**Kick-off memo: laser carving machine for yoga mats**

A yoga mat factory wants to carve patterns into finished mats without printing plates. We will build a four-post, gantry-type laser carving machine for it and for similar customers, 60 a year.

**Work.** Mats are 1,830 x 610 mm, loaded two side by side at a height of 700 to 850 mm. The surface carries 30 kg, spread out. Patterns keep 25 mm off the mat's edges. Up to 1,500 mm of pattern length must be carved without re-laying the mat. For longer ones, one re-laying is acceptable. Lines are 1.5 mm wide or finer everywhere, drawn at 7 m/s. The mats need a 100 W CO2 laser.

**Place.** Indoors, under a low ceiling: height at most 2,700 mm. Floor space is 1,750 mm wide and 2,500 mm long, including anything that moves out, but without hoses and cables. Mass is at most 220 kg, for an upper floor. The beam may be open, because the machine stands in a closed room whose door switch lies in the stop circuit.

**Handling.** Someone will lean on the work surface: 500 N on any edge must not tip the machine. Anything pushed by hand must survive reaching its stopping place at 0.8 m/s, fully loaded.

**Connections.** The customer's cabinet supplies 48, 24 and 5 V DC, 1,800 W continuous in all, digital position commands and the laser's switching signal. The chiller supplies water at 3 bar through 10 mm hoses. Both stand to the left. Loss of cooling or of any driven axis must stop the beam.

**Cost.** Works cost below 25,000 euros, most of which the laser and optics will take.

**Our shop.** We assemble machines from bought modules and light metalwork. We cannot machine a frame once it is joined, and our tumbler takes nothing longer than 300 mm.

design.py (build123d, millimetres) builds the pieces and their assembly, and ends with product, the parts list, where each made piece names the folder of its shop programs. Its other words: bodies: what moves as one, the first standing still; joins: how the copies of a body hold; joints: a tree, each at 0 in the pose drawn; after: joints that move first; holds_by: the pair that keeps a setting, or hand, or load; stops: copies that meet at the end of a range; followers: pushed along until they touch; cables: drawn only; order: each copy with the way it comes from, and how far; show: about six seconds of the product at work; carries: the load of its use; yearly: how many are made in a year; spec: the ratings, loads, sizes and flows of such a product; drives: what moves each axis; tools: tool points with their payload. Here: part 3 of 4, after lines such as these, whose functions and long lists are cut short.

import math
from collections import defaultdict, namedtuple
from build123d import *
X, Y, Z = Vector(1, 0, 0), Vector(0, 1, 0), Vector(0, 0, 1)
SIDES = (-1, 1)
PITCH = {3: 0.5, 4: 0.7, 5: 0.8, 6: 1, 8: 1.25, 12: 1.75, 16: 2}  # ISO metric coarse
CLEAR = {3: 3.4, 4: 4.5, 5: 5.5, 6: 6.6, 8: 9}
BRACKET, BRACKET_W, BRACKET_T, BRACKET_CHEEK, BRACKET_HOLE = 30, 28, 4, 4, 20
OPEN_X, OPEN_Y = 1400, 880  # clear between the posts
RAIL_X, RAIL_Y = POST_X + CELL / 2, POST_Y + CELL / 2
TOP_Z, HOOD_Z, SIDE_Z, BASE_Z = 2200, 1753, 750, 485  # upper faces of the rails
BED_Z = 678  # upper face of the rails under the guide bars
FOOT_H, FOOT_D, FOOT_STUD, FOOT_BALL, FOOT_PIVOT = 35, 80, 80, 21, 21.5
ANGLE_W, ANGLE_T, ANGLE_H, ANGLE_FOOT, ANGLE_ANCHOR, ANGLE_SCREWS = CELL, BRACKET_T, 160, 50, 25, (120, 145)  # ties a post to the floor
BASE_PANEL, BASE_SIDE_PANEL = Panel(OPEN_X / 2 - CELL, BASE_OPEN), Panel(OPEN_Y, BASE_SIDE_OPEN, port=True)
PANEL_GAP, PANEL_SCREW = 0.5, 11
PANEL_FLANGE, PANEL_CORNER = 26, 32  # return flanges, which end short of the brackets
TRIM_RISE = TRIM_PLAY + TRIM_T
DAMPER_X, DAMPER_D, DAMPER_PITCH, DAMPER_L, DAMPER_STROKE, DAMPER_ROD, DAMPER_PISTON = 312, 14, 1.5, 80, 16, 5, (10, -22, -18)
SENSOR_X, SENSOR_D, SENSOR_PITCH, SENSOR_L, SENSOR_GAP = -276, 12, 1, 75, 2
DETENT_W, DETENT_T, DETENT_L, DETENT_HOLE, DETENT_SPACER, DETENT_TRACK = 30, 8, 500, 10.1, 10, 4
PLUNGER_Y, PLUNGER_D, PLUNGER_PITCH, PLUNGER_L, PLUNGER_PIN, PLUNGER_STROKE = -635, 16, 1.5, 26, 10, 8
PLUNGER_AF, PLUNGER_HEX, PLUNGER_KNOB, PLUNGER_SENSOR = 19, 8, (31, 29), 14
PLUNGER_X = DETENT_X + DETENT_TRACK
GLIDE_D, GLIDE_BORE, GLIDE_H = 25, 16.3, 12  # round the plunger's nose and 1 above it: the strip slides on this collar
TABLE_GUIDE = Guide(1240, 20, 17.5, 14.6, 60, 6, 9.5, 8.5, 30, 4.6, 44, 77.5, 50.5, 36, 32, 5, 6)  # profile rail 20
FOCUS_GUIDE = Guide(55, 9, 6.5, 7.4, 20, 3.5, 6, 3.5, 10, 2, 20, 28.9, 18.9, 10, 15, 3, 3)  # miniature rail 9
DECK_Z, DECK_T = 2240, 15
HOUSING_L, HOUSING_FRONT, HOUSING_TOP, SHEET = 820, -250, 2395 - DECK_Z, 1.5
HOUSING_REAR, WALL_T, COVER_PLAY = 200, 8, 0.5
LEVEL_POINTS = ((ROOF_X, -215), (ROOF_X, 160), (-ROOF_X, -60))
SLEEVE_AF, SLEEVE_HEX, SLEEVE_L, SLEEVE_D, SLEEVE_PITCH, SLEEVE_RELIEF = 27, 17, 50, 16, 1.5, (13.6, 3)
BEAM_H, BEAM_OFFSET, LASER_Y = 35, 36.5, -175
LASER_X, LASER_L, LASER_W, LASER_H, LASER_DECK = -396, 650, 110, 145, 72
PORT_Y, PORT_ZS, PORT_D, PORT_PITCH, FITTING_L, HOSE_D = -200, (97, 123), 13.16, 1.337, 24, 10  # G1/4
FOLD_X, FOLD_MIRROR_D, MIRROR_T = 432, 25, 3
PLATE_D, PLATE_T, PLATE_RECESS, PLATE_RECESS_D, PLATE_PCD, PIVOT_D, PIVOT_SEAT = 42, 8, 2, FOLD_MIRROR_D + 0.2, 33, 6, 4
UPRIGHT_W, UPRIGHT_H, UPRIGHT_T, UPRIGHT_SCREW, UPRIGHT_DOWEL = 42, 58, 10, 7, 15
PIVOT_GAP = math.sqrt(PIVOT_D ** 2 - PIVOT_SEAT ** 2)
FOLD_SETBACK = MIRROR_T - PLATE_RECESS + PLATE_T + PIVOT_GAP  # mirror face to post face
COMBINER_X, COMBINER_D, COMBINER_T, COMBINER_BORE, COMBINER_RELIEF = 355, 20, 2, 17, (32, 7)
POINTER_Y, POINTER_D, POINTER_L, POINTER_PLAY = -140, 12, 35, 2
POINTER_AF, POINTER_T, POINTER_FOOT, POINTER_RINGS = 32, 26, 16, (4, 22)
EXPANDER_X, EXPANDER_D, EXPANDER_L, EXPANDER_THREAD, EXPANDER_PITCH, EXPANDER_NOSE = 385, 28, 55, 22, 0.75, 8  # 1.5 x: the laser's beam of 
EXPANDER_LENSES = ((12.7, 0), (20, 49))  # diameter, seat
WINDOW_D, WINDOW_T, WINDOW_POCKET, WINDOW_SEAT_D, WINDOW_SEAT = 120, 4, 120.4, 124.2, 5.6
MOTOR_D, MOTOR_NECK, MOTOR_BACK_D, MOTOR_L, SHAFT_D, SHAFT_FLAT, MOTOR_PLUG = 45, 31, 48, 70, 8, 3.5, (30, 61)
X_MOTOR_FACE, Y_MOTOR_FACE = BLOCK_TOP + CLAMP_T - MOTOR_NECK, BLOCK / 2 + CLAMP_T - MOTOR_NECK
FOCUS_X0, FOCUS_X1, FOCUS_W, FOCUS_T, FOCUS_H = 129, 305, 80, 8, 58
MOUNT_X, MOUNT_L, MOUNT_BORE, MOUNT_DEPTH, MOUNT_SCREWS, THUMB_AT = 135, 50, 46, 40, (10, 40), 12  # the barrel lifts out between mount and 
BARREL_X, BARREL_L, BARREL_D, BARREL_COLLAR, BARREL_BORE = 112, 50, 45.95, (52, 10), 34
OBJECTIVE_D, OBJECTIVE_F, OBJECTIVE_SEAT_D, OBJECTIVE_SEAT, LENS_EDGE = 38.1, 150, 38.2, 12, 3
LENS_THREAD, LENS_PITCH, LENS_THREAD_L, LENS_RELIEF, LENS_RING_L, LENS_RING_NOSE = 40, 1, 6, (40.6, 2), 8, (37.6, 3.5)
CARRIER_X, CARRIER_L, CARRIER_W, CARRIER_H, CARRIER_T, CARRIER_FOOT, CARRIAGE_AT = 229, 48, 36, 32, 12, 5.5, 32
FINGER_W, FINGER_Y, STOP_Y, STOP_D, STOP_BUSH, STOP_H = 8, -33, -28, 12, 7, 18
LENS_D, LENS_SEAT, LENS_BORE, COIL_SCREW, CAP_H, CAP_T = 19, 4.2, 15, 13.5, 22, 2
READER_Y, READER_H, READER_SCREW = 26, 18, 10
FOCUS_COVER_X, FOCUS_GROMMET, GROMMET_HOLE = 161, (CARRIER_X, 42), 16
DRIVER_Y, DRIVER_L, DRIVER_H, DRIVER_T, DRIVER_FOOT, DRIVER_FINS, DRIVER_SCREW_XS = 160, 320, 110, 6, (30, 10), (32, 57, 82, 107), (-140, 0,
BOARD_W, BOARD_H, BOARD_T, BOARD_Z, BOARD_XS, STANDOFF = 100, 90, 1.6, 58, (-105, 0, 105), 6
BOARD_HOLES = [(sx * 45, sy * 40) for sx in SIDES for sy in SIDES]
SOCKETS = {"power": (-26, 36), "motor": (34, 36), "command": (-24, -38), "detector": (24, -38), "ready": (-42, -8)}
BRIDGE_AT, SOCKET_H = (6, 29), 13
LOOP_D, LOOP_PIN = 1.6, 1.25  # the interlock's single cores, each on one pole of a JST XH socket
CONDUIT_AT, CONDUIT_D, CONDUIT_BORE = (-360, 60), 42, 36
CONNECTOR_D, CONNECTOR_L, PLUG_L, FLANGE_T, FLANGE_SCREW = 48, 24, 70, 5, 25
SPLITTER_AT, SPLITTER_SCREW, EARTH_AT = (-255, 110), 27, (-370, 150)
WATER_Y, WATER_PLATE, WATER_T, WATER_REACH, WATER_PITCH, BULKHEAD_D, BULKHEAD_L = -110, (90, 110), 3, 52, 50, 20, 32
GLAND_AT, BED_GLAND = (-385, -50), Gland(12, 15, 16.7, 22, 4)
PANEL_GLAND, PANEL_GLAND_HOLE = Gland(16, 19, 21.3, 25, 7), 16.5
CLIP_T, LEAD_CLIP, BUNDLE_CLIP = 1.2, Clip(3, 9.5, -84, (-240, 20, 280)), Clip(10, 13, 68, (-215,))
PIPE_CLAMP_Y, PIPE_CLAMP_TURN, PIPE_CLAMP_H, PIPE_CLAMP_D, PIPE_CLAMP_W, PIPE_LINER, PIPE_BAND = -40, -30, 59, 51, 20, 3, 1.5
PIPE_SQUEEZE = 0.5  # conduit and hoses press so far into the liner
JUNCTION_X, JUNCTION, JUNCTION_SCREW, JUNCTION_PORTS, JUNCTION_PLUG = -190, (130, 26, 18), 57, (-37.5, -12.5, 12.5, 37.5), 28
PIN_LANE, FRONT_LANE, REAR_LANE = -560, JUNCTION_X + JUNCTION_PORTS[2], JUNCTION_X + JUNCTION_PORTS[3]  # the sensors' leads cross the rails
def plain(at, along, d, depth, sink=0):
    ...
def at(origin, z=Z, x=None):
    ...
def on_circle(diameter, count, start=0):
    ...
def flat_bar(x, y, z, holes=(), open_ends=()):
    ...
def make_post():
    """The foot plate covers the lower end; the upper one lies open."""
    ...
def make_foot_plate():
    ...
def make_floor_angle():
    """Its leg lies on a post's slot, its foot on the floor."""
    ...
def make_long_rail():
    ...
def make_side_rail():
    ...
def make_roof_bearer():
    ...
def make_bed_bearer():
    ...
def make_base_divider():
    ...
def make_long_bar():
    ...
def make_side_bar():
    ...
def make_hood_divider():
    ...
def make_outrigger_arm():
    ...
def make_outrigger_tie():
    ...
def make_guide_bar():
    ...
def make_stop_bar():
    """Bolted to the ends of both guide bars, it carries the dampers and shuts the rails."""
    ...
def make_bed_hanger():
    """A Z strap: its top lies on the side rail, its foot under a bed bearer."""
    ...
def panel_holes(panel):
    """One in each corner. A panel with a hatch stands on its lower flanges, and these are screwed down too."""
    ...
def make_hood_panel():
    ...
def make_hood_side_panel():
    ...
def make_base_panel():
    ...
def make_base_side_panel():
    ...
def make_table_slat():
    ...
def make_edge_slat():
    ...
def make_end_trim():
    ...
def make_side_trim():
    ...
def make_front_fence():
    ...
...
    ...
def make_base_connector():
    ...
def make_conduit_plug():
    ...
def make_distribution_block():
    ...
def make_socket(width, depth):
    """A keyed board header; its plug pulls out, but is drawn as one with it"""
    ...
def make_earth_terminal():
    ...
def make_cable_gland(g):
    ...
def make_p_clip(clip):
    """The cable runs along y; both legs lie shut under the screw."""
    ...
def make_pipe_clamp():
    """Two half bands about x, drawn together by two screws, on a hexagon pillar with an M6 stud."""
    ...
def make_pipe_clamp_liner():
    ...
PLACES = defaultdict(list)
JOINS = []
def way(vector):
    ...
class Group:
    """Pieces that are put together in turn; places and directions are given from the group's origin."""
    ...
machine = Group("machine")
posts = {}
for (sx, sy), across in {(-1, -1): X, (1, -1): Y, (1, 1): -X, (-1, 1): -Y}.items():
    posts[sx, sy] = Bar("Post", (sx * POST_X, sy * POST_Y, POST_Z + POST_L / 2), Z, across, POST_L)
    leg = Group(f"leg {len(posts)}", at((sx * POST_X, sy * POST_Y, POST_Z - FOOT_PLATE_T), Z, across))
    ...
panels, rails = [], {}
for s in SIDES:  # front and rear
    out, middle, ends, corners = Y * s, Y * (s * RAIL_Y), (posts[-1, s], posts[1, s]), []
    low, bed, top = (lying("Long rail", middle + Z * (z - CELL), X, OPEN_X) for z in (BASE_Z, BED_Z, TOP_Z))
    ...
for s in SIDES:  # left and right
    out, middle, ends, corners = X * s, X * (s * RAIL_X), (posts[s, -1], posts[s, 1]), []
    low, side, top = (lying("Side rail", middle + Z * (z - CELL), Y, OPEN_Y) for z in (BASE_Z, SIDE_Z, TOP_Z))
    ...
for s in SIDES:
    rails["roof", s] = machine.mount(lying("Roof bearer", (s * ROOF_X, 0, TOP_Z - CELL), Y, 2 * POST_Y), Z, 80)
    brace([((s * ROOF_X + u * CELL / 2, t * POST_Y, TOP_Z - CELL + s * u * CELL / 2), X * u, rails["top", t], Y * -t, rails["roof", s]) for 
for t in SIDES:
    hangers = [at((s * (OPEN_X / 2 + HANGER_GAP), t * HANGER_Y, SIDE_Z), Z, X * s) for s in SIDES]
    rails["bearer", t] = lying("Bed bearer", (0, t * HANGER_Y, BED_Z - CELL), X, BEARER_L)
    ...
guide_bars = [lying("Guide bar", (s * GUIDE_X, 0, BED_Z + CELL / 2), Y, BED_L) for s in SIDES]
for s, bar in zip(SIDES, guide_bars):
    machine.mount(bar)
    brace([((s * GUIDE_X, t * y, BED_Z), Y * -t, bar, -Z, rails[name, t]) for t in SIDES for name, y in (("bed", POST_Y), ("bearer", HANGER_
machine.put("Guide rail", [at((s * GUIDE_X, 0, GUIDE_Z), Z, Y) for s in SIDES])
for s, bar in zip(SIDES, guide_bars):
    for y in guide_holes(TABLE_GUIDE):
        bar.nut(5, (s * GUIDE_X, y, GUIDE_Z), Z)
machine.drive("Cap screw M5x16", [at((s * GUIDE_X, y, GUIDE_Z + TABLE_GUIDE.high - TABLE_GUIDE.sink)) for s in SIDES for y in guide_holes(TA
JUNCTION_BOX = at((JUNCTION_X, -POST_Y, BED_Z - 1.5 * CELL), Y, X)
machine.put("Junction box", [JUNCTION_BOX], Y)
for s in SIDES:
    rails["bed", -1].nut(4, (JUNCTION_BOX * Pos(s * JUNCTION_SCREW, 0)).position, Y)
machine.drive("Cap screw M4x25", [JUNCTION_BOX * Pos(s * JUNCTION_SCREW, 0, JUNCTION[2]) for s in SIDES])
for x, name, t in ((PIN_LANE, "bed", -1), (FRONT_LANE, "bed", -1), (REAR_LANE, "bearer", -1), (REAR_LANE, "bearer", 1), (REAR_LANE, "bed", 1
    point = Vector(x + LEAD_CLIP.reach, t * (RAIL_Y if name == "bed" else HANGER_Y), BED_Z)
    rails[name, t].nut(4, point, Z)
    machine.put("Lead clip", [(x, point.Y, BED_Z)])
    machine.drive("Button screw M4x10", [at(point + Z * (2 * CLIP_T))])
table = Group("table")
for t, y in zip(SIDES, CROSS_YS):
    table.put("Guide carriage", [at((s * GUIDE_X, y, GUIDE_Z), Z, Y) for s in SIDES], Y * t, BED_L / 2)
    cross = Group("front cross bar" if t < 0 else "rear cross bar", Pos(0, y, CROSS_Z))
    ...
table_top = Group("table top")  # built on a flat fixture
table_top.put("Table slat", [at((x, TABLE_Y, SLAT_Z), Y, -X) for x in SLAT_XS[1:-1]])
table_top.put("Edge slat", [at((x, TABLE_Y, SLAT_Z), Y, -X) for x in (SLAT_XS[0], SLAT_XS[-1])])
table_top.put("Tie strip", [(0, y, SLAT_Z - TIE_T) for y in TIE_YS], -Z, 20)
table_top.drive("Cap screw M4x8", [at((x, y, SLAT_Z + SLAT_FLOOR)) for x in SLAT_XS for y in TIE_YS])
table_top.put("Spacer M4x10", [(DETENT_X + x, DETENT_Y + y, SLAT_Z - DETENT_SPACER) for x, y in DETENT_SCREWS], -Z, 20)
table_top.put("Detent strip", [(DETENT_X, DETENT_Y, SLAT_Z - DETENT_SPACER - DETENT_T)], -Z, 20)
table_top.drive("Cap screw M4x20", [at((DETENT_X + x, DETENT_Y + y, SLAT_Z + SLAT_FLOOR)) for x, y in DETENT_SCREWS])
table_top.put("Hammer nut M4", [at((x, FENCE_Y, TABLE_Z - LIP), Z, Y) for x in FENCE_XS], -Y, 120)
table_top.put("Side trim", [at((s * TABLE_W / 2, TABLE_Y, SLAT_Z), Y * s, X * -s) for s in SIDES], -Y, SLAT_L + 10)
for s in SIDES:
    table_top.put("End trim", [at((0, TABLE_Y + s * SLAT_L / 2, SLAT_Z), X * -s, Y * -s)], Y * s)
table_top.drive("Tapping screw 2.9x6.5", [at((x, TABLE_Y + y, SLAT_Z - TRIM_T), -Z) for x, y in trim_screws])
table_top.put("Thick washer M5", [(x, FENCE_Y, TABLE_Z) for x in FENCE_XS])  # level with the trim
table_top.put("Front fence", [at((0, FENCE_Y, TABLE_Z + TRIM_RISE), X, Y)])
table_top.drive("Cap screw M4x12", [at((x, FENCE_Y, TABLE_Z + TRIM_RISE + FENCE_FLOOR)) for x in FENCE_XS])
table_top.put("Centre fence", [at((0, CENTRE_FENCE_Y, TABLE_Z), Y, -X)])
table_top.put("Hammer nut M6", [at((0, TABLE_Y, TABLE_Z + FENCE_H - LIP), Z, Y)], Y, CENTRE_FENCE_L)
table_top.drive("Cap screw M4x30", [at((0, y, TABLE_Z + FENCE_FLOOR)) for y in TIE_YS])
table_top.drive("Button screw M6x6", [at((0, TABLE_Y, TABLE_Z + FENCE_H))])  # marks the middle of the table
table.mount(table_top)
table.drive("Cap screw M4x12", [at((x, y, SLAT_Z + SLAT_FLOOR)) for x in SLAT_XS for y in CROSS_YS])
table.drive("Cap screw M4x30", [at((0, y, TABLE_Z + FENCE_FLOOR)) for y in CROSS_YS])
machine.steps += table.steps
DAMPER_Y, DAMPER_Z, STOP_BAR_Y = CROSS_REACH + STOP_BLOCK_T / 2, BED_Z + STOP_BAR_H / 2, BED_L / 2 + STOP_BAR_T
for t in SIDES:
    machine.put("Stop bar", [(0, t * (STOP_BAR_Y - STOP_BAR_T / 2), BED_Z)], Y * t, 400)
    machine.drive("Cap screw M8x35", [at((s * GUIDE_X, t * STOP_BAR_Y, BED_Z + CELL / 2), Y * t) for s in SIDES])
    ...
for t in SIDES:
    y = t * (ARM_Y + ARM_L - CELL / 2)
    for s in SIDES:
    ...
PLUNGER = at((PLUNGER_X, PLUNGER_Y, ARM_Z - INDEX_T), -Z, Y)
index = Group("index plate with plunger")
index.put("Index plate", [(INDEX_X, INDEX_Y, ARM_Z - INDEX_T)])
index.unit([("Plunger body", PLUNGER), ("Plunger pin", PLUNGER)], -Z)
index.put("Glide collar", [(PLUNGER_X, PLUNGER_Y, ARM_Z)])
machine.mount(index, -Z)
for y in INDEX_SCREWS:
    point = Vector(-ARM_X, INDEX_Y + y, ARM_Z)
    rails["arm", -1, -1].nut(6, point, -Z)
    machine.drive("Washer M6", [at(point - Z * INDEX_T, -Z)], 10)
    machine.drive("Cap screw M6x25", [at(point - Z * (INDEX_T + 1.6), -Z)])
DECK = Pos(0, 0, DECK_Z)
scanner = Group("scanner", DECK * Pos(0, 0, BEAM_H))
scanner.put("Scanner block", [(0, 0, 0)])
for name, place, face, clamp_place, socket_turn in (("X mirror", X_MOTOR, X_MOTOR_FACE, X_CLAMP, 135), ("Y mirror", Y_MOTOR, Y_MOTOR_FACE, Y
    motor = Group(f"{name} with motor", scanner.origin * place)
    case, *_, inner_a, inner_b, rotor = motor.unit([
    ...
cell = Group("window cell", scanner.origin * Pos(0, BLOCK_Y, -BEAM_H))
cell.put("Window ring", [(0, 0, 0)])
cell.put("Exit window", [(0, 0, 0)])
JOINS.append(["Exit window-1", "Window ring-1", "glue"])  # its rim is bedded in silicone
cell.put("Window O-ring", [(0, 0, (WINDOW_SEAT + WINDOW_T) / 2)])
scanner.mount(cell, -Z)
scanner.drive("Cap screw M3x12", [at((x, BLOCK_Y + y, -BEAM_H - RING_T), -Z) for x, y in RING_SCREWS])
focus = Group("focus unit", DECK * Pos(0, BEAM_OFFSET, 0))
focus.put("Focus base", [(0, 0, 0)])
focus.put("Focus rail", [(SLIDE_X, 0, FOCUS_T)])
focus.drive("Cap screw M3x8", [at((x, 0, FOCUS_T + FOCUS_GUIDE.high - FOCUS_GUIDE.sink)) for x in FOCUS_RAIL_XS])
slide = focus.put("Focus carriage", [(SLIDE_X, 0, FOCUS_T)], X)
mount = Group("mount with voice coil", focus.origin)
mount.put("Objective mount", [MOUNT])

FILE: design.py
slide += mount.unit([("Voice coil stator", facing(MOUNT_X + MOUNT_L, 0, X)), ("Voice coil", facing(CARRIER_X, 0, X))], X)[1:]
mount.drive("Cap screw M3x16", [MOUNT * Pos(*p, -MOUNT_DEPTH) for p in STATOR_SCREWS], 60)
focus.mount(mount)
CARRIER_Z, LENS_X = FOCUS_T + FOCUS_GUIDE.top, CARRIER_X + CARRIER_T - LENS_SEAT
slide += focus.put("Lens carrier", [(CARRIER_X, 0, CARRIER_Z)])
slide += focus.drive("Cap screw M3x8", [at((CARRIER_X + x, y, CARRIER_Z + CARRIER_FOOT)) for x, y in CARRIER_SCREWS])
slide += focus.put("Focus lens", [facing(LENS_X, 0, X)], X, 10)
slide += focus.put("Lens O-ring", [facing(LENS_X + (LENS_EDGE + LENS_SEAT) / 2, 0, X)], X, 8)
slide += focus.put("Dust cap", [facing(CARRIER_X + CARRIER_T, 0, X)], X, 5)
slide += focus.drive("Cap screw M3x20", [facing(CARRIER_X + CARRIER_T + CAP_T, s * COIL_SCREW, X) for s in SIDES])
slide += focus.put("Encoder scale", [(SLIDE_X, CARRIER_W / 2 + 0.5, CARRIER_Z)], Y, 10)
focus.put("Encoder head", [(SLIDE_X, READER_Y, FOCUS_T)])
focus.drive("Cap screw M3x25", [at((*p, FOCUS_T + READER_H)) for p in READER_SCREWS])
for p in FOCUS_STOPS:
    focus.unit([(piece, (*p, FOCUS_T)) for piece in ("Focus buffer bush", "Focus buffer")])
focus.drive("Cap screw M4x25", [at((*p, FOCUS_T + STOP_H)) for p in FOCUS_STOPS])
focus.put("Entry plate", [ENTRY])
focus.drive("Countersunk screw M4x16", [at((p.X, p.Y, 0), -Z) for p in FOCUS_FEET])
objective = Group("objective", focus.origin * facing(BARREL_X, 0, -X))
objective.put("Objective barrel", [(0, 0, 0)])
objective.put("Objective lens", [(0, 0, -OBJECTIVE_SEAT)])
objective.put("Lens ring", [(0, 0, LENS_EDGE + LENS_RING_L - OBJECTIVE_SEAT)])
focus.mount(objective, -X)
focus.drive("Thumb screw M4x10", [at((MOUNT_X + THUMB_AT, 0, BEAM_H + BARREL_D / 2 + 10))])
focus.put("Focus cover", [(0, 0, 0)], Z, 80)
focus.put("Grommet", [at((FOCUS_GROMMET[0], FOCUS_COVER_W / 2, FOCUS_GROMMET[1]), Y)], Y, 10)
focus.drive("Button screw M4x8", [at(p + Z * SHEET) for p in FOCUS_TOPS])
JOINS += [["Encoder scale-1", "Lens carrier-1", "glue"]]

# ---- Servo boards on their heat-sinking wall: Y mirror, X mirror, focus
drivers = Group("driver wall", DECK)
drivers.put("Driver wall", [at((0, DRIVER_Y, 0), X, Y)])
BOARDS = [at((x, DRIVER_Y - STANDOFF, BOARD_Z), -Y, X) for x in BOARD_XS]
drivers.drive("Standoff M3x6", [board * Pos(*p, -STANDOFF) for board in BOARDS for p in BOARD_HOLES])
JOINS += [[pad, "Driver wall-1", "glue"] for pad in drivers.drive("Thermal pad", [board * Pos(*BRIDGE_AT, -STANDOFF) for board in BOARDS], 10)]  # squeezed from 7 to 6
for k, board in enumerate(BOARDS, 1):
    card = Group(f"servo board {k}", DECK * board)
    bare, = card.put("Servo board", [(0, 0, 0)])
    JOINS += [[socket, bare, "solder"] for socket in card.unit([(f"{name.capitalize()} socket", (*p, BOARD_T)) for name, p in SOCKETS.items()])]
    drivers.mount(card, -Y)
drivers.drive("Cap screw M3x5", [board * Pos(*p, BOARD_T) for board in BOARDS for p in BOARD_HOLES])

# ---- Optical bed
head = Group("optical bed", DECK)


def screw_down(points):
    """The bed stands on trestles; each part is held on it and screwed from below before the next one comes."""
    head.drive("Cap screw M4x25", [at((*p, -DECK_T), -Z) for p in points])


head.put("Optical bed", [(0, 0, 0)])
head.put("Levelling sleeve", [(*p, TOP_Z - DECK_Z) for p in LEVEL_POINTS], -Z)
head.put("Thin nut M16", [(*p, 0) for p in LEVEL_POINTS])
JOINS += [[pin, "Optical bed-1", "press"] for pin in head.put("Dowel pin", [(*p, -10) for p in DOWELS])]
head.mount(scanner)
head.drive("Cap screw M6x25", [at((*p, -DECK_T), -Z) for p in BLOCK_SCREWS])
cover_steps, focus.steps = focus.steps[-3:], focus.steps[:-3]  # the cover goes on once the base is screwed down
head.mount(focus)
head.drive("Cap screw M4x20", [at((x, BEAM_OFFSET + y, FOCUS_T)) for x, y in FOCUS_SCREWS])
head.steps += cover_steps
LASER = Pos(LASER_X, LASER_Y, 0)
head.unit([("Laser body", LASER), ("Laser lid", LASER * Pos(LASER_L / 2, 0, LASER_H - LASER_LID)),
           *(("Laser drive board", LASER * Pos(sum(span) / 2, sum(LASER_BAY_Y) / 2, LASER_DECK)) for span in LASER_BAYS),
           *(("Laser electrode", LASER * at((LASER_L / 2, 0, BEAM_H + s * 1.5), Z * s, X)) for s in SIDES),
           *(("Laser ceramic strip", LASER * Pos(LASER_L / 2, s * 9, BEAM_H - 1.5)) for s in SIDES),
           *(("Laser resonator mirror", LASER * facing(LASER_L / 2 + s * (LASER_L / 2 - 15), 0, X * -s)) for s in SIDES)], Z, 160)
head.drive("Cap screw M6x25", [at((*p, 10)) for p in LASER_SCREWS])
head.drive("Water fitting", [at((LASER_X, PORT_Y, z), -X) for z in PORT_ZS], 20)
for k, (place, post) in enumerate(zip(FOLD_MIRRORS, FOLD_POSTS), 1):
    fold = Group(f"folding mirror {k}", DECK * place)
    fold.put("Mirror post", [(0, 0, -FOLD_SETBACK)])
    fold.put("Pivot ball", [(0, 0, PIVOT_GAP / 2 - FOLD_SETBACK)])
    disc, = fold.put("Mirror plate", [(0, 0, PLATE_RECESS - MIRROR_T)])
    fold.drive("Cap screw M3x20", [at((*p, -FOLD_SETBACK - UPRIGHT_T), -Z) for p in ADJUSTERS])
    JOINS.append([*fold.put("Folding mirror", [(0, 0, -MIRROR_T)]), disc, "glue"])
    head.mount(fold)
    screw_down(on_bed(post, UPRIGHT_FEET))
head.put("Combiner mount", [COMBINER])
screw_down(on_bed(COMBINER, UPRIGHT_FEET))
head.drive("Beam combiner", [COMBINER * Pos(0, 0, -COMBINER_T)], 10)
JOINS.append(["Beam combiner-1", "Combiner mount-1", "glue"])
pointer = Group("pointer", DECK * POINTER)
pointer.put("Pointer mount", [(0, 0, 0)])
pointer.drive("Set screw M3x10", [at(h.at, -h.along) for h in POINTER_ADJUSTERS if h.at.Y < 0])  # all six with thread lock
pointer.put("Red pointer", [(0, 0, -(POINTER_T + POINTER_L) / 2)], -Z)
pointer.drive("Set screw M3x10", [at(h.at, -h.along) for h in POINTER_ADJUSTERS if h.at.Y > 0])
head.mount(pointer)
screw_down(on_bed(POINTER, POINTER_FEET))
expander = Group("beam expander", DECK * EXPANDER)
expander.put("Expander mount", [(0, 0, 0)])
expander.unit([("Expander barrel", (0, 0, 0)), *((piece, (0, 0, z)) for piece, (_, z) in zip(("Expander entry lens", "Expander exit lens"), EXPANDER_LENSES))])
head.mount(expander)
screw_down(on_bed(EXPANDER, UPRIGHT_FEET))
head.mount(drivers, Z, 100)
screw_down(DRIVER_SCREWS)
head.put("Hose end wall", [at((-HOUSING_L / 2, 0, 0), X, Y)], -X)
screw_down(WALL_SCREWS[-1])
head.put("Beam end wall", [at((HOUSING_L / 2 - WALL_T, 0, 0), X, Y)])
screw_down(WALL_SCREWS[1])
head.put("Distribution block", [(*SPLITTER_AT, 0)])
CONNECTOR = at((*CONDUIT_AT, -DECK_T), -Z, X)
head.put("Base connector", [CONNECTOR], -Z)
head.put("Cable gland", [at((*GLAND_AT, -DECK_T), -Z)], -Z)
head.put("Toothed washer M4", [(*EARTH_AT, 0)])  # on a spot that is left bare
head.put("Earth terminal", [at((*EARTH_AT, 0.5), Z, -Y)])
head.drive("Cap screw M4x12", [*(at((*p, 4)) for p in SPLITTER_SCREWS), *(at((*p, -DECK_T - FLANGE_T), -Z) for p in FLANGE_SCREWS), at((*EARTH_AT, 1.3))])
for piece, clip in (("Lead clip", LEAD_CLIP), ("Bundle clip", BUNDLE_CLIP)):
    head.put(piece, [at((x, clip.y, 0), Z, -Y) for x in clip.xs])
head.put("Washer M4", [(*p, 2 * CLIP_T) for p in CLIP_SCREWS])
head.drive("Cap screw M4x12", [at((*p, 2 * CLIP_T + 0.8)) for p in CLIP_SCREWS])

# ---- The bed goes onto the roof; then water, covers and panels
machine.mount(head, Z, 80)
for x, y in LEVEL_POINTS:
    rails["roof", 1 if x > 0 else -1].nut(6, (x, y, TOP_Z), Z)
machine.put("Washer M6", [(*p, TOP_Z + SLEEVE_L) for p in LEVEL_POINTS])
machine.drive("Cap screw M6x60", [at((*p, TOP_Z + SLEEVE_L + 1.6)) for p in LEVEL_POINTS])
machine.put("Water plate", [(-RAIL_X, WATER_Y, TOP_Z)])
WATER_X, WATER_Z, (RETURN_Y, FEED_Y) = WATER_REACH - RAIL_X, TOP_Z + WATER_T, (WATER_Y + s * WATER_PITCH / 2 for s in SIDES)
for piece, y in (("Bulkhead union", FEED_Y), ("Flow switch", RETURN_Y)):  # the switch sees only water that has passed the laser
    rails["side top", -1].nut(6, (-RAIL_X, y, TOP_Z), Z)
    machine.drive("Button screw M6x10", [at((-RAIL_X, y, WATER_Z))])
    machine.put(piece, [(WATER_X, y, WATER_Z)])
    machine.drive("Bulkhead nut", [at((WATER_X, y, TOP_Z), -Z)], 150)
PIPE_CLAMP = Pos(-RAIL_X, PIPE_CLAMP_Y, HOOD_Z) * Rot(0, 0, PIPE_CLAMP_TURN)  # takes the weight and pull of conduit and hoses
rails["side hood", -1].nut(6, PIPE_CLAMP.position, Z)
machine.unit([("Pipe clamp", PIPE_CLAMP), ("Pipe clamp liner", PIPE_CLAMP * at((0, 0, PIPE_CLAMP_H), X))])
machine.put("Housing cover", [DECK], Z, 200)
machine.put("Fold cover", [DECK], X, 80)

machine.drive("Button screw M4x8", [DECK * at(h.at + h.along * SHEET, h.along) for h in HOUSING_HOLES + FOLD_COVER_HOLES])
for piece in dict.fromkeys(p[0] for p in panels):
    machine.drive(piece, [place for name, _, place in panels if name == piece], 2 * PANEL_FLANGE)
for _, panel, place in panels:
    machine.drive("Button screw M4x8", [place * at(h.at + h.along * panel.thick, h.along) for h in panel_holes(panel)])
    if panel.hatch:  # the flanges' screws come down inside the hood
        machine.steps[-1] = {"put": machine.steps[-1]["put"], "path": [[0, 0, 15], [-100 * v for v in way(Plane(place).z_dir)], [0, 0, 700]]}
PANEL_PORT = next(place * Pos(0, 0, panel.thick) for _, panel, place in panels if panel.port)
machine.drive("Panel gland", [PANEL_PORT], 15)  # takes the pull of the sensor cable
machine.steps.append({"put": [machine.place("Gland nut", PANEL_PORT * at((0, 0, -BASE_SIDE_PANEL.thick), -Z))], "path": [[100, 0, 0], [0, 0, -300], [-300, 0, 0]]})

# ---- Floor angles, set down once the feet are level; an M8 anchor, which is not drawn, goes through each into the floor
for (sx, sy), post in posts.items():
    inward, foot = X * -sx, Vector(sx * OPEN_X / 2, sy * RAIL_Y, 0)
    for z in ANGLE_SCREWS:
        post.nut(6, foot + Z * z, inward)
    machine.put("Floor angle", [at(foot, Z, inward)], inward)
    machine.drive("Button screw M6x12", [at(foot + Z * z + inward * ANGLE_T, inward) for z in ANGLE_SCREWS])

# ---- Leads and hoses
CABLES = []


def lead(d, finish, *corners, origin=DECK, radius=None):
    """A cable along straights with rounded corners."""
    points = [(origin * Pos(*c)).position for c in corners]
    runs = [b - a for a, b in zip(points, points[1:])]
    room = [run.length * (0.95 if k in (0, len(runs) - 1) else 0.48) for k, run in enumerate(runs)]
    through = [(points[0], runs[0])]
    for k, (before, after) in enumerate(zip(runs, runs[1:])):
        back = min((radius or 6 * d) * math.tan(math.radians(before.get_angle(after) / 2)), room[k], room[k + 1])
        through += [(points[k + 1] - before.normalized() * back, before), (points[k + 1] + after.normalized() * back, after)]
    through.append((points[-1], runs[-1]))
    CABLES.append({"d": d, "finish": finish, "through": [["frame", [round(v, 2) for v in p], way(run)] for p, run in through]})
    return CABLES[-1]["through"]


def from_connector(x, y, high):
    return [(CONDUIT_AT[0] + x, CONDUIT_AT[1] + y, z) for z in (-DECK_T, high)]


def into_socket(board, name, lane, aside=0):
    u, v = SOCKETS[name]
    return [(BOARD_XS[board] + u + aside, y, BOARD_Z + v) for y in (lane, DRIVER_Y - STANDOFF - BOARD_T - SOCKET_H)]


def into_laser(name, lane=-40, rise=0):
    return [(LASER_X + LASER_TERMINALS[name], y, LASER_TERMINAL_Z + rise) for y in (lane, LASER_Y + LASER_W / 2 + LASER_TERMINAL_H)]


def into_junction(port, lane):
    return [(JUNCTION_BOX * Pos(JUNCTION_PORTS[port], 0, JUNCTION[2] + JUNCTION_PLUG + z)).position for z in (lane, 0)]


# Inside the housing
lead(6, "red plastic", *from_connector(-6, -8, LASER_TERMINAL_Z), *into_laser("plus"))
lead(6, "black plastic", *from_connector(3, -9, LASER_TERMINAL_Z), *into_laser("minus"))
lead(4, "grey plastic", *from_connector(10, -5, LASER_TERMINAL_Z), *into_laser("control"))
lead(4, "grey plastic", (WATER_X + 18, RETURN_Y, -28), (WATER_X + 70, RETURN_Y, -28), (*GLAND_AT, -66), (*GLAND_AT, LASER_TERMINAL_Z), *into_laser("interlock", -80))
LEAD_Z = CLIP_T + LEAD_CLIP.d / 2
lead(LEAD_CLIP.d, "white plastic", *from_connector(-14, -2, 20), *((CONDUIT_AT[0] - 14, y, LEAD_Z) for y in (0, LEAD_CLIP.y)), (300, LEAD_CLIP.y, LEAD_Z),
     (330, LEAD_CLIP.y, BEAM_H), (COMBINER_X, LEAD_CLIP.y, BEAM_H), (COMBINER_X, POINTER_Y + (POINTER_T + POINTER_L) / 2, BEAM_H))
lead(3.5, "#9db52c plastic", *from_connector(EARTH_AT[0] - CONDUIT_AT[0], 4, 20), (EARTH_AT[0], 95, 20), (EARTH_AT[0], 113, 2.5), (EARTH_AT[0], EARTH_AT[1] - 18.3, 2.5))
lead(5, "orange plastic", *from_connector(2, 11, 31), (-310, SPLITTER_AT[1], 31), (SPLITTER_AT[0] - 15, SPLITTER_AT[1], 31))
for k, (across, up) in enumerate(on_circle(BUNDLE_CLIP.d - 4, 3, 90)):
    power_lane, command_lane = SPLITTER_AT[1] + 8 * (1 - k), 104 - 6 * k
    lead(3.5, "orange plastic", (SPLITTER_AT[0] + 15, power_lane, 31), (-222, power_lane, 31), (-180, power_lane, BOARD_Z + SOCKETS["power"][1]), *into_socket(k, "power", power_lane))
    lead(4, "grey plastic", *from_connector(6 * k - 2, 4 - k, 56 - 8 * k), *((x, BUNDLE_CLIP.y - across, CLIP_T + BUNDLE_CLIP.d / 2 + up) for x in (-260, -198)),
         (-160, command_lane, 28 - 8 * k), *into_socket(k, "command", command_lane))
lead(LOOP_D, "yellow plastic", *into_laser("interlock", -85, -6)[::-1], *into_socket(0, "ready", 115, -LOOP_PIN))
for k in (0, 1):
    lead(LOOP_D, "yellow plastic", *into_socket(k, "ready", 128, LOOP_PIN)[::-1], *into_socket(k + 1, "ready", 128, -LOOP_PIN))
lead(LOOP_D, "yellow plastic", *into_socket(2, "ready", 123, LOOP_PIN)[::-1], (-135, 123, BOARD_Z + SOCKETS["ready"][1]), *into_laser("interlock", -85, 6))
for name, s in (("motor", 1), ("detector", -1)):
    lead(3, "black plastic", *((-Y_MOTOR_FACE - MOTOR_PLUG[1], y, BEAM_H + 4 * s) for y in (MOTOR_PLUG[0], 60)), (-100, 105, 47 + 5 * s), *into_socket(0, name, 124))
    lead(3, "black plastic", *((4 * s, y, BEAM_H + X_MOTOR_FACE + MOTOR_PLUG[1]) for y in (BEAM_OFFSET + MOTOR_PLUG[0], 102)), *into_socket(1, name, 120))
lead(2.5, "black plastic", *((x, BEAM_OFFSET + READER_Y, 14) for x in (SLIDE_X - 15, FOCUS_GROMMET[0] + 2)),
     *((FOCUS_GROMMET[0] + 2, y, FOCUS_GROMMET[1] - 1) for y in (BEAM_OFFSET + READER_Y, 100)), *into_socket(2, "detector", 120))
flexing = lead(2, "black plastic", *into_socket(2, "motor", 120)[::-1], *((FOCUS_GROMMET[0] - 3, y, FOCUS_GROMMET[1] + 1) for y in (100, 74)))
flexing.append(["focus slide", [FOCUS_GROMMET[0] - 3, BEAM_OFFSET + 10, DECK_Z + BEAM_H + 17.3], way((0, -1, -0.6))])


def through_clamp(before, after, across, high):
    return [(PIPE_CLAMP * Pos(x, across, high)).position for x in (before, -after)]


# Clear tubes from the laser, then the red and the blue hose, which ride on the conduit through the pipe clamp.
# They go on to the chiller, which is left out; they are drawn as far as the floor
CONDUIT_H = PIPE_CLAMP_H - (PIPE_CLAMP_D - CONDUIT_D) / 2 - PIPE_SQUEEZE
HOSE_H = CONDUIT_H + math.sqrt((CONDUIT_D + HOSE_D) ** 2 - HOSE_D ** 2) / 2
RED_DROP = [(-922, 32, 1480), (-938, 60, 1370), (-947, 75, 1190), (-998, 160, 950), (-1130, 510, 540), (-1285, 1050, 260), (-1485, 1700, HOSE_D / 2)]
BLUE_DROP = [(-928, 46, 1480), (-947, 72, 1370), (-961, 86, 1190), (-990, 185, 950), (-1135, 535, 540), (-1300, 1060, 260), (-1502, 1700, HOSE_D / 2)]
for s, finish, port_z, y, drop in zip(SIDES, ("#d8323c plastic", "#2a55b8 plastic"), PORT_ZS[::-1], (RETURN_Y, FEED_Y), (RED_DROP, BLUE_DROP)):
    lead(HOSE_D, "clear", *((LASER_X - FITTING_L - x, PORT_Y, DECK_Z + port_z) for x in (0, 20)), *((WATER_X, y, WATER_Z + BULKHEAD_L + z) for z in (40, 0)), origin=Location())
    lead(HOSE_D, finish, *((WATER_X, y, z) for z in (WATER_Z - BULKHEAD_L, 2100)), *through_clamp(135, 160, s * HOSE_D / 2, HOSE_H), *drop, origin=Location(), radius=10 * HOSE_D)

# The conduit is corrugated and goes on into the control cabinet; it is drawn smooth, as far as the cabinet's side
CONDUIT_DROP = [(x, 27, z) for x, z in ((-896, 1460), (-916, 1340), (-947, 1220), (-1068, 810), (-1184, 945))]
lead(CONDUIT_D, "#161922 plastic", *((*CONDUIT_AT, z) for z in (DECK_Z - DECK_T - PLUG_L, 2040)), *through_clamp(190, 130, 0, CONDUIT_H), *CONDUIT_DROP,
     origin=Location(), radius=3.2 * CONDUIT_D)
machine.put("Conduit plug", [DECK * CONNECTOR], -Z, 600)

# The pin sensor and both station sensors, clipped to the rails under the table
CLIP_Z, PIN_LEAD_Z, JUNCTION_Z, SENSOR_END = BED_Z + LEAD_Z, PLUNGER.position.Z - PLUNGER_HEX / 2, JUNCTION_BOX.position.Z, DAMPER_Y + SENSOR_GAP + SENSOR_L
lead(LEAD_CLIP.d, "grey plastic", *((x, PLUNGER_Y, PIN_LEAD_Z) for x in (PLUNGER_X + PLUNGER_SENSOR, PIN_LANE)), *((PIN_LANE, y, CLIP_Z) for y in (-540, -450)),
     (PIN_LANE, -394, JUNCTION_Z), *into_junction(0, 30), origin=Location())
for t, x, port, last in zip(SIDES, (FRONT_LANE, REAR_LANE), (2, 3), (-394, -200)):
    lead(LEAD_CLIP.d, "grey plastic", *((SENSOR_X, t * (SENSOR_END + y), DAMPER_Z) for y in (0, 25)), (x, t * (SENSOR_END + 25), DAMPER_Z), *((x, t * y, BED_Z - 6) for y in (650, 610)),
         (x, t * 540, CLIP_Z), (x, last, CLIP_Z), *into_junction(port, 30), origin=Location())
# Their common cable leaves by the left base panel, hangs in a loop and goes on to the cabinet along the conduit, where it is drawn to end
SENSOR_LOOP = [(x, 27, z) for x, z in ((-895, 636), (-981, 572), (-1078, 568), (-1072, 880))]
lead(PANEL_GLAND.cable, "#161922 plastic", *into_junction(1, 60)[::-1], *((PANEL_PORT * Pos(0, 0, z)).position for z in (-450, 50)), *SENSOR_LOOP, origin=Location(), radius=60)


def copies(piece, part):
    return [place * part for place in PLACES[piece]]


if __name__ == "__main__":
    assembly = Compound(children=[
        *copies("Post", make_post()),  # Post
        *copies("Long rail", make_long_rail()),  # Long rail
        *copies("Side rail", make_side_rail()),  # Side rail
        *copies("Roof bearer", make_roof_bearer()),  # Roof bearer
        *copies("Bed bearer", make_bed_bearer()),  # Bed bearer
        *copies("Base divider", make_base_divider()),  # Base divider
        *copies("Long bar", make_long_bar()),  # Long bar
        *copies("Side bar", make_side_bar()),  # Side bar
        *copies("Hood divider", make_hood_divider()),  # Hood divider
        *copies("Outrigger arm", make_outrigger_arm()),  # Outrigger arm
        *copies("Outrigger tie", make_outrigger_tie()),  # Outrigger tie
        *copies("Guide bar", make_guide_bar()),  # Guide bar
        *copies("Stop bar", make_stop_bar()),  # Stop bar
        *copies("Table slat", make_table_slat()),  # Table slat
        *copies("Edge slat", make_edge_slat()),  # Edge slat
        *copies("End trim", make_end_trim()),  # End trim
        *copies("Side trim", make_side_trim()),  # Side trim
        *copies("Front fence", make_front_fence()),  # Front fence
        *copies("Centre fence", make_centre_fence()),  # Centre fence
        *copies("Driver wall", make_driver_wall()),  # Driver wall
        *copies("Cross bar", make_cross_bar()),  # Cross bar
        *copies("Stop block", make_stop_block()),  # Stop block
        *copies("Optical bed", make_optical_bed()),  # Optical bed
        *copies("Motor clamp", make_motor_clamp()),  # Motor clamp
        *copies("Mirror holder", make_mirror_holder()),  # Mirror holder
        *copies("Window ring", make_window_ring()),  # Window ring
        *copies("Mirror plate", make_mirror_plate()),  # Mirror plate
        *copies("Objective barrel", make_objective_barrel()),  # Objective barrel
        *copies("Lens carrier", make_lens_carrier()),  # Lens carrier
        *copies("Scanner block", make_scanner_block()),  # Scanner block
        *copies("Mirror post", make_mirror_post()),  # Mirror post
        *copies("Combiner mount", make_combiner_mount()),  # Combiner mount
        *copies("Pointer mount", make_pointer_mount()),  # Pointer mount
        *copies("Expander mount", make_expander_mount()),  # Expander mount
        *copies("Focus base", make_focus_base()),  # Focus base
        *copies("Objective mount", make_objective_mount()),  # Objective mount
        *copies("Entry plate", make_entry_plate()),  # Entry plate
        *copies("Lens ring", make_lens_ring()),  # Lens ring
        *copies("Hose end wall", make_hose_end_wall()),  # Hose end wall
        *copies("Beam end wall", make_beam_end_wall()),  # Beam end wall
        *copies("Hood panel", make_hood_panel()),  # Hood panel
        *copies("Hood side panel", make_hood_side_panel()),  # Hood side panel
        *copies("Base panel", make_base_panel()),  # Base panel
        *copies("Base side panel", make_base_side_panel()),  # Base side panel
        *copies("Dust cap", make_dust_cap()),  # Dust cap
        *copies("Water plate", make_water_plate()),  # Water plate
        *copies("Housing cover", make_housing_cover()),  # Housing cover
        *copies("Fold cover", make_fold_cover()),  # Fold cover
        *copies("Focus cover", make_focus_cover()),  # Focus cover
        *copies("Foot plate", make_foot_plate()),  # Foot plate
        *copies("Floor angle", make_floor_angle()),  # Floor angle
        *copies("Bed hanger", make_bed_hanger()),  # Bed hanger
        *copies("Tie strip", make_tie_strip()),  # Tie strip
        *copies("Detent strip", make_detent_strip()),  # Detent strip
        *copies("Index plate", make_index_plate()),  # Index plate
        *copies("Levelling sleeve", make_levelling_sleeve()),  # Levelling sleeve
        *copies("Servo board", make_servo_board()),  # Servo board
        *copies("Countersunk screw M8x35", make_countersunk_screw(8, 35)),  # Countersunk screw M8x35
        *copies("Button screw M6x12", make_button_screw(6, 12)),  # Button screw M6x12
        *copies("Cap screw M8x35", make_cap_screw(8, 35)),  # Cap screw M8x35
        *copies("Button screw M4x10", make_button_screw(4, 10)),  # Button screw M4x10
        *copies("Cap screw M5x16", make_cap_screw(5, 16)),  # Cap screw M5x16
        *copies("Countersunk screw M6x60", make_countersunk_screw(6, 60)),  # Countersunk screw M6x60
        *copies("Countersunk screw M5x16", make_countersunk_screw(5, 16)),  # Countersunk screw M5x16
        *copies("Cap screw M4x8", make_cap_screw(4, 8)),  # Cap screw M4x8
        *copies("Tapping screw 2.9x6.5", make_tapping_screw()),  # Tapping screw 2.9x6.5
        *copies("Cap screw M4x12", make_cap_screw(4, 12)),  # Cap screw M4x12
        *copies("Cap screw M4x30", make_cap_screw(4, 30)),  # Cap screw M4x30
        *copies("Button screw M6x6", make_button_screw(6, 6)),  # Button screw M6x6
        *copies("Countersunk screw M5x25", make_countersunk_screw(5, 25)),  # Countersunk screw M5x25
        *copies("Set screw M3x4", make_set_screw(3, 4)),  # Set screw M3x4
        *copies("Cap screw M4x25", make_cap_screw(4, 25)),  # Cap screw M4x25
        *copies("Cap screw M4x20", make_cap_screw(4, 20)),  # Cap screw M4x20
        *copies("Cap screw M3x12", make_cap_screw(3, 12)),  # Cap screw M3x12
        *copies("Cap screw M3x8", make_cap_screw(3, 8)),  # Cap screw M3x8
        *copies("Cap screw M3x16", make_cap_screw(3, 16)),  # Cap screw M3x16
        *copies("Cap screw M3x20", make_cap_screw(3, 20)),  # Cap screw M3x20
        *copies("Cap screw M3x25", make_cap_screw(3, 25)),  # Cap screw M3x25
        *copies("Countersunk screw M4x16", make_countersunk_screw(4, 16)),  # Countersunk screw M4x16
        *copies("Button screw M4x8", make_button_screw(4, 8)),  # Button screw M4x8
        *copies("Cap screw M3x5", make_cap_screw(3, 5)),  # Cap screw M3x5
        *copies("Cap screw M6x25", make_cap_screw(6, 25)),  # Cap screw M6x25
        *copies("Set screw M3x10", make_set_screw(3, 10)),  # Set screw M3x10
        *copies("Cap screw M6x60", make_cap_screw(6, 60)),  # Cap screw M6x60
        *copies("Button screw M6x10", make_button_screw(6, 10)),  # Button screw M6x10
        *copies("Hammer nut M4", make_hammer_nut(4)),  # Hammer nut M4
        *copies("Hammer nut M5", make_hammer_nut(5)),  # Hammer nut M5
        *copies("Hammer nut M6", make_hammer_nut(6)),  # Hammer nut M6
        *copies("Sprung nut M6", make_hammer_nut(6, sprung=True)),  # Sprung nut M6
        *copies("Nut M16", make_nut(16, 24, 14.8)),  # Nut M16
        *copies("Thin nut M16", make_nut(16, 24, 8)),  # Thin nut M16
        *copies("Thin nut M14", make_nut(DAMPER_D, 21, 7)),  # Thin nut M14
        *copies("Thin nut M12", make_nut(SENSOR_D, 18, 6)),  # Thin nut M12
        *copies("Spacer M4x10", turned((8, 0, DETENT_SPACER), bore=4.3)),  # Spacer M4x10
        *copies("Washer M4", turned((9, 0, 0.8), bore=4.3)),  # Washer M4
        *copies("Washer M6", turned((12, 0, 1.6), bore=6.4)),  # Washer M6
        *copies("Thick washer M5", turned((15, 0, TRIM_RISE), bore=5.3)),  # Thick washer M5
        *copies("Toothed washer M4", turned((8, 0, 0.5), bore=4.3)),  # Toothed washer M4
        *copies("Dowel pin", turned((4, 0, 16))),  # Dowel pin
        *copies("Pivot ball", make_ball(PIVOT_D)),  # Pivot ball
        *copies("Window O-ring", make_o_ring(116, 2)),  # Window O-ring
        *copies("Lens O-ring", make_o_ring(16, 1.5)),  # Lens O-ring
        *copies("Thumb screw M4x10", turned((4, -10, 0), (8, 0, 6), (16, 6, 9.5))),  # Thumb screw M4x10
        *copies("Standoff M3x6", make_standoff()),  # Standoff M3x6
        *copies("Corner bracket", make_corner_bracket()),  # Corner bracket
        *copies("Gusset bracket", make_gusset_bracket()),  # Gusset bracket
        *copies("Foot stud", make_foot_stud()),  # Foot stud
        *copies("Foot base", make_foot_base()),  # Foot base
        *copies("Guide rail", make_guide_rail(TABLE_GUIDE)),  # Guide rail
        *copies("Guide carriage", make_carriage(TABLE_GUIDE)),  # Guide carriage
        *copies("Focus rail", make_guide_rail(FOCUS_GUIDE)),  # Focus rail
        *copies("Focus carriage", make_carriage(FOCUS_GUIDE)),  # Focus carriage
        *copies("Plunger body", make_plunger_body()),  # Plunger body
        *copies("Plunger pin", make_plunger_pin()),  # Plunger pin
        *copies("Glide collar", turned((GLIDE_D, 0, GLIDE_H), bore=GLIDE_BORE)),  # Glide collar
        *copies("Damper body", make_damper_body()),  # Damper body
        *copies("Damper rod", make_damper_rod()),  # Damper rod
        *copies("Station sensor", turned((SENSOR_D, 0, SENSOR_L))),  # Station sensor
        *copies("Junction box", make_junction_box()),  # Junction box

        *copies("Focus buffer bush", turned((STOP_BUSH, 0, STOP_H), bore=4.3)),  # Focus buffer bush
        *copies("Focus buffer", turned((STOP_D, 0, STOP_H), bore=STOP_BUSH)),  # Focus buffer
        *copies("Scan motor case", make_motor_case()),  # Scan motor case
        *copies("Scan motor coil", turned((30, 0, 36), bore=15)),  # Scan motor coil
        *copies("Scan motor detector", turned((40, 2.4, 4), (22, 0, 2.4))),  # Scan motor detector
        *copies("Scan motor preload washer", turned((18.6, 0, 1), bore=15.3)),  # Scan motor preload washer
        *copies("Scan motor bumper", turned((4, 0, 5))),  # Scan motor bumper
        *copies("Scan bearing outer ring", turned((19, 0, 6), bore=11.6)),  # Scan bearing outer ring
        *copies("Scan bearing inner ring", turned((11.5, 0, 6), bore=SHAFT_D)),  # Scan bearing inner ring
        *copies("Scan motor rotor", make_motor_rotor()),  # Scan motor rotor
        *copies("Voice coil stator", make_voice_coil_stator()),  # Voice coil stator
        *copies("Voice coil", make_voice_coil()),  # Voice coil
        *copies("Encoder scale", flat_bar(28, 1, 5)),  # Encoder scale
        *copies("Encoder head", flat_bar(30, 12, READER_H, [plain((s * READER_SCREW, 0), Z, CLEAR[3], READER_H) for s in SIDES])),  # Encoder head
        *copies("X mirror", make_scan_mirror(X_MOTOR_FACE, 8)),  # X mirror
        *copies("Y mirror", make_scan_mirror(Y_MOTOR_FACE, 14)),  # Y mirror
        *copies("Folding mirror", turned((FOLD_MIRROR_D, 0, MIRROR_T))),  # Folding mirror
        *copies("Beam combiner", turned((COMBINER_D, 0, COMBINER_T))),  # Beam combiner
        *copies("Expander barrel", make_expander_barrel()),  # Expander barrel
        *copies("Expander entry lens", make_lens(EXPANDER_LENSES[0][0], -0.1)),  # Expander entry lens
        *copies("Expander exit lens", make_lens(EXPANDER_LENSES[1][0], 0.2)),  # Expander exit lens
        *copies("Focus lens", make_lens(LENS_D, -0.4)),  # Focus lens
        *copies("Objective lens", make_lens(OBJECTIVE_D, 0.7)),  # Objective lens
        *copies("Exit window", turned((WINDOW_D, 0, WINDOW_T))),  # Exit window
        *copies("Red pointer", turned((POINTER_D, 0, POINTER_L))),  # Red pointer
        *copies("Laser body", make_laser_body()),  # Laser body
        *copies("Laser lid", flat_bar(LASER_L, LASER_W, LASER_LID)),  # Laser lid
        *copies("Laser drive board", make_laser_board()),  # Laser drive board
        *copies("Laser electrode", flat_bar(LASER_L - 60, 40, 20)),  # Laser electrode
        *copies("Laser ceramic strip", flat_bar(LASER_L - 60, 15, 3)),  # Laser ceramic strip
        *copies("Laser resonator mirror", turned((20, 0, 4))),  # Laser resonator mirror
        *copies("Water fitting", make_water_fitting()),  # Water fitting
        *copies("Flow switch", make_bulkhead(32)),  # Flow switch
        *copies("Bulkhead union", make_bulkhead(24)),  # Bulkhead union
        *copies("Bulkhead nut", make_nut(BULKHEAD_D, 24, 5)),  # Bulkhead nut
        *copies("Base connector", make_base_connector()),  # Base connector
        *copies("Conduit plug", make_conduit_plug()),  # Conduit plug
        *copies("Distribution block", make_distribution_block()),  # Distribution block
        *copies("Earth terminal", make_earth_terminal()),  # Earth terminal
        *copies("Cable gland", make_cable_gland(BED_GLAND)),  # Cable gland
        *copies("Lead clip", make_p_clip(LEAD_CLIP)),  # Lead clip
        *copies("Bundle clip", make_p_clip(BUNDLE_CLIP)),  # Bundle clip
        *copies("Pipe clamp", make_pipe_clamp()),  # Pipe clamp
        *copies("Pipe clamp liner", make_pipe_clamp_liner()),  # Pipe clamp liner
        *copies("Grommet", make_grommet(SHEET)),  # Grommet
        *copies("Panel gland", make_cable_gland(PANEL_GLAND)),  # Panel gland
        *copies("Gland nut", make_nut(PANEL_GLAND.thread, 22, 5)),  # Gland nut
        *copies("Thermal pad", flat_bar(14, 14, STANDOFF + 1)),  # Thermal pad
        *copies("Power socket", make_socket(8, 8)),  # Power socket
        *copies("Motor socket", make_socket(12, 8)),  # Motor socket
        *copies("Command socket", make_socket(25, 6)),  # Command socket
        *copies("Detector socket", make_socket(22.5, 6)),  # Detector socket
        *copies("Ready socket", make_socket(7.5, 6)),  # Ready socket
    ])


def thread(d, start, end, male=False, pitch=None):
    return {"male": male, "d": d, "pitch": pitch or PITCH[d], "from": list(start), "to": list(end)}


def made(material, finish, *pieces):
    return {piece: {"folder": piece.lower().replace(" ", "_"), "material": material, "finish": finish} for piece in pieces}


def bought(name, material, finish, grams, *threads):
    return {"bought": name, "material": material, "finish": finish, "grams": grams, **({"threads": list(threads)} if threads else {})}


def carriage_threads(g):
    return [thread(g.thread, (sx * g.along / 2, sy * g.across / 2, g.top), (sx * g.along / 2, sy * g.across / 2, g.top - g.deep)) for sx in SIDES for sy in SIDES]


STANDARDS = {"Cap screw": "ISO4762", "Button screw": "ISO7380", "Countersunk screw": "ISO10642", "Set screw": "ISO4026", "Tapping screw": "TAPPING"}
SCAN_MOTOR = "galvanometer scan motor 45 x 70, moving magnet, optical position detector with two photocurrents and lamp input, 24 V, 6 ohm, 0.08 N m/A, 1.25 A rated, 3.5 A peak"
VOICE_COIL = "hollow voice coil motor 50 x 44, stroke 12, 24 V, 6 ohm, 8 N/A, 1.25 A rated, 3.5 A peak"
LASER_SOURCE = "sealed RF CO2 laser 10.6 um, 100 W, 48 V 35 A, water-cooled, with shutter and thermal cut-out"
BEAM_EXPANDER = "zinc selenide beam expander 1.5 x, 10.6 um, 150 W, M22x0.75"
RAIL_20, RAIL_9 = f"profile rail and carriage 20, standard, {TABLE_GUIDE.length} long, 17.8 kN", "profile rail and carriage miniature 9, standard, 55 long, 1.86 kN"
INDEX_PLUNGER, FOOT = "index plunger M16x1.5, pin 10, travel 8, with rest position and 24 V pin sensor", "levelling foot M16 x 80, base 80, 800 kg"
DAMPER = "hydraulic shock absorber M14x1.5, stroke 16, 20 J, self-compensating, with fixed stop and 8 N return spring"
STOP_ROLL = "stop bush 12 x 18 for M4, polyurethane 90 Shore A bonded on steel"
LINED_CLAMP = "rubber-lined two-screw pipe clamp 51, on a pillar with M6 stud"

PIECES = {
    **made("aluminium 6063-T6", "aluminium", "Post", "Long rail", "Side rail", "Roof bearer", "Bed bearer", "Base divider", "Long bar", "Side bar", "Hood divider", "Outrigger arm",
           "Outrigger tie", "Guide bar", "Stop bar", "Table slat", "Edge slat", "End trim", "Side trim", "Front fence", "Centre fence", "Driver wall"),
    **made("aluminium 6061-T6", "aluminium", "Cross bar", "Stop block", "Optical bed", "Motor clamp", "Mirror holder", "Window ring", "Mirror plate", "Objective barrel", "Lens carrier"),
    **made("aluminium 6061-T6", "black anodised aluminium", "Scanner block", "Mirror post", "Combiner mount", "Pointer mount", "Focus base", "Objective mount", "Entry plate",
           "Expander mount", "Lens ring", "Hose end wall", "Beam end wall"),
    **made("aluminium 5052-H32", "#1d4074 paint", "Hood panel", "Hood side panel", "Base panel", "Base side panel"),
    **made("aluminium 5052-H32", "aluminium", "Dust cap", "Water plate"),
    **made("steel DC01", "#1d1d22 paint", "Housing cover", "Fold cover", "Focus cover"),
    **made("mild steel S235", "zinc steel", "Foot plate", "Floor angle", "Bed hanger", "Tie strip", "Index plate"),
    **made("steel C45", "blackened steel", "Detent strip"),
    **made("free-cutting steel 11SMnPb30", "zinc steel", "Levelling sleeve"),
    **made("FR4", "green", "Servo board"),
    **{piece: {"bought": f"{STANDARDS[kind]} {size}"} for piece in PLACES for kind, _, size in [piece.rpartition(" ")] if kind in STANDARDS},
    **{f"Hammer nut M{d}": bought(f"hammer nut for profile 30, slot 8, M{d}, steel", "mild steel", "zinc steel", 3.5, thread(d, (0, 0, 1.6), (0, 0, -4.2))) for d in (4, 5, 6)},
    "Sprung nut M6": bought("hammer nut with retaining leaf for profile 30, slot 8, M6, steel", "mild steel", "zinc steel", 3.7, thread(6, (0, 0, 1.6), (0, 0, -4.2))),
    "Nut M16": {"bought": "ISO4032 M16"},
    "Thin nut M16": {"bought": "ISO4035 M16x1.5"},
    "Thin nut M14": {"bought": "ISO4035 M14x1.5"},
    "Thin nut M12": {"bought": "ISO4035 M12x1"},
    "Spacer M4x10": bought("aluminium round spacer M4 x 10, plain, outside 8", "aluminium", "aluminium", 1),
    "Washer M4": {"bought": "ISO7089 M4"},
    "Washer M6": {"bought": "ISO7089 M6"},
    "Thick washer M5": bought("thick washer DIN 7349, 5.3 x 15 x 2", "mild steel", "zinc steel", 2.4),
    "Toothed washer M4": bought("toothed lock washer DIN 6797, 4.3 x 8 x 0.5", "spring steel", "zinc steel", 0.1),
    "Dowel pin": {"bought": "ISO2338 4x16"},
    "Pivot ball": {"bought": "BALL 6"},
    "Window O-ring": {"bought": "ORING 116x2"},
    "Lens O-ring": {"bought": "ORING 16x1.5"},
    "Thumb screw M4x10": bought("knurled thumb screw M4 x 10", "stainless steel", "stainless steel", 5, thread(4, (0, 0, 0), (0, 0, -10), True)),
    "Standoff M3x6": bought("male-female hexagon standoff M3 x 6 + 6, brass", "brass", "brass", 1.4, thread(3, (0, 0, 0), (0, 0, -6), True), thread(3, (0, 0, STANDOFF), (0, 0, 1.5))),
    "Corner bracket": bought("die-cast corner bracket for profile 30, 30 x 30 x 28, cheeks tapped M4", "aluminium", "#626467 paint", 28,
                             *(thread(4, (PANEL_SCREW, s * BRACKET_W / 2, PANEL_SCREW), (PANEL_SCREW, s * (BRACKET_W / 2 - BRACKET_CHEEK), PANEL_SCREW)) for s in SIDES)),
    "Gusset bracket": bought("die-cast gusset bracket for profile 30, 90 x 90 x 28", "aluminium", "#626467 paint", 132),
    "Foot stud": bought(FOOT, "zinc steel", "zinc steel", 189, thread(16, (0, 0, 0), (0, 0, FOOT_STUD), True)),
    "Foot base": bought(FOOT, "pa6", "black plastic", 30),
    "Guide rail": bought(RAIL_20, "bearing steel", "ground steel", 3170),
    "Guide carriage": bought(RAIL_20, "bearing steel", "ground steel", 300, *carriage_threads(TABLE_GUIDE)),
    "Focus rail": bought(RAIL_9, "bearing steel", "ground steel", 21),
    "Focus carriage": bought(RAIL_9, "bearing steel", "ground steel", 16, *carriage_threads(FOCUS_GUIDE)),
    "Plunger body": bought(INDEX_PLUNGER, "zinc steel", "zinc steel", 38, thread(PLUNGER_D, (0, 0, 0), (0, 0, -PLUNGER_L), True, PLUNGER_PITCH)),
    "Plunger pin": bought(INDEX_PLUNGER, "steel pin, blackened, with a pa6 knob", "black", 38),
    "Glide collar": bought("nylon round spacer M16 x 12, plain, outside 25", "pa6", "black plastic", 3.9),
    "Damper body": bought(DAMPER, "steel", "blackened steel", 75, thread(DAMPER_D, (0, 0, -DAMPER_L), (0, 0, 0), True, DAMPER_PITCH)),
    "Damper rod": bought(DAMPER, "hardened steel", "chrome", 8),
    "Station sensor": bought("inductive proximity sensor M12x1, flush, 4 mm on all metals, 24 V PNP, lead with M8 plug", "brass", "nickel", 40,
                             thread(SENSOR_D, (0, 0, SENSOR_L), (0, 0, 0), True, SENSOR_PITCH)),
    "Junction box": bought("sensor junction box 24 V, three M8 connectors in, one out", "pa6", "black plastic", 90),
    "Focus buffer bush": bought(STOP_ROLL, "zinc steel", "zinc steel", 3.4),
    "Focus buffer": bought(STOP_ROLL, "polyurethane rubber", "black rubber", 1.6),
    "Scan motor case": bought(SCAN_MOTOR, "steel", "blackened steel", 560),
    "Scan motor coil": bought(SCAN_MOTOR, "copper", "copper", 110),
    "Scan motor detector": bought(SCAN_MOTOR, "FR4", "green plastic", 8),
    "Scan motor preload washer": bought(SCAN_MOTOR, "spring steel", "bright steel", 0.2),
    "Scan motor bumper": bought(SCAN_MOTOR, "rubber", "black rubber", 0.1),
    "Scan bearing outer ring": bought(SCAN_MOTOR, "bearing steel", "ground steel", 5),
    "Scan bearing inner ring": bought(SCAN_MOTOR, "bearing steel", "ground steel", 2.5),
    "Scan motor rotor": bought(SCAN_MOTOR, "steel", "ground steel", 62),
    "Voice coil stator": bought(VOICE_COIL, "steel", "nickel", 300, *(thread(3, (*p, 0), (*p, 7)) for p in STATOR_SCREWS)),
    "Voice coil": bought(VOICE_COIL, "copper", "copper", 55, *(thread(3, (s * COIL_SCREW, 0, 0), (s * COIL_SCREW, 0, -6)) for s in SIDES)),
    "Encoder scale": bought("glass grating scale 28 x 5 x 1, 20 um, reference mark at its middle", "glass", "chrome", 0.4),
    "Encoder head": bought("optical linear encoder head 5 V, quadrature and index, 1 um", "aluminium", "black plastic", 12),
    "X mirror": bought("scan mirror X, coated silicon, 30 mm aperture", "glass", "gold", 8),
    "Y mirror": bought("scan mirror Y, coated silicon, 30 mm aperture", "glass", "gold", 18),
    "Folding mirror": bought("coated silicon mirror 25 x 3", "glass", "gold", 3.4),
    "Beam combiner": bought("zinc selenide beam combiner 20 x 2", "glass", "amber glass", 3.3),
    "Expander barrel": bought(BEAM_EXPANDER, "aluminium", "black anodised aluminium", 60, thread(EXPANDER_THREAD, (0, 0, 0), (0, 0, -EXPANDER_NOSE), True, EXPANDER_PITCH)),
    "Expander entry lens": bought(BEAM_EXPANDER, "glass", "amber glass", 2),
    "Expander exit lens": bought(BEAM_EXPANDER, "glass", "amber glass", 5),
    "Focus lens": bought("zinc selenide lens 19 mm, plano-concave, f -50 mm", "glass", "amber glass", 4.3),
    "Objective lens": bought("zinc selenide lens 38.1 mm, plano-convex, f 150 mm", "glass", "amber glass", 20),
    "Exit window": bought("zinc selenide window 120 x 4", "glass", "amber glass", 238),
    "Red pointer": bought("laser diode module 650 nm, 12 x 35, 5 V 0.2 W", "brass", "brass", 18),
    "Laser body": bought(LASER_SOURCE, "aluminium", "aluminium", 12000, *(thread(PORT_D, (0, PORT_Y - LASER_Y, z), (10, PORT_Y - LASER_Y, z), pitch=PORT_PITCH) for z in PORT_ZS)),
    "Laser lid": bought(LASER_SOURCE, "aluminium", "black anodised aluminium", 580),
    "Laser drive board": bought(LASER_SOURCE, "FR4", "red plastic", 120),
    "Laser electrode": bought(LASER_SOURCE, "aluminium", "aluminium", 1270),
    "Laser ceramic strip": bought(LASER_SOURCE, "ceramic", "white plastic", 100),
    "Laser resonator mirror": bought(LASER_SOURCE, "glass", "gold", 7),
    "Water fitting": bought("push-in water fitting G1/4, 10 mm tube, straight, sealed thread", "brass", "nickel", 30, thread(PORT_D, (0, 0, 0), (0, 0, -7), True, PORT_PITCH)),
    "Flow switch": bought("water flow switch, bulkhead M20 x 1.5, 10 mm push-in, 24 V reed contact", "brass", "brass", 170, thread(BULKHEAD_D, (0, 0, 0), (0, 0, -BULKHEAD_L / 2), True, 1.5)),
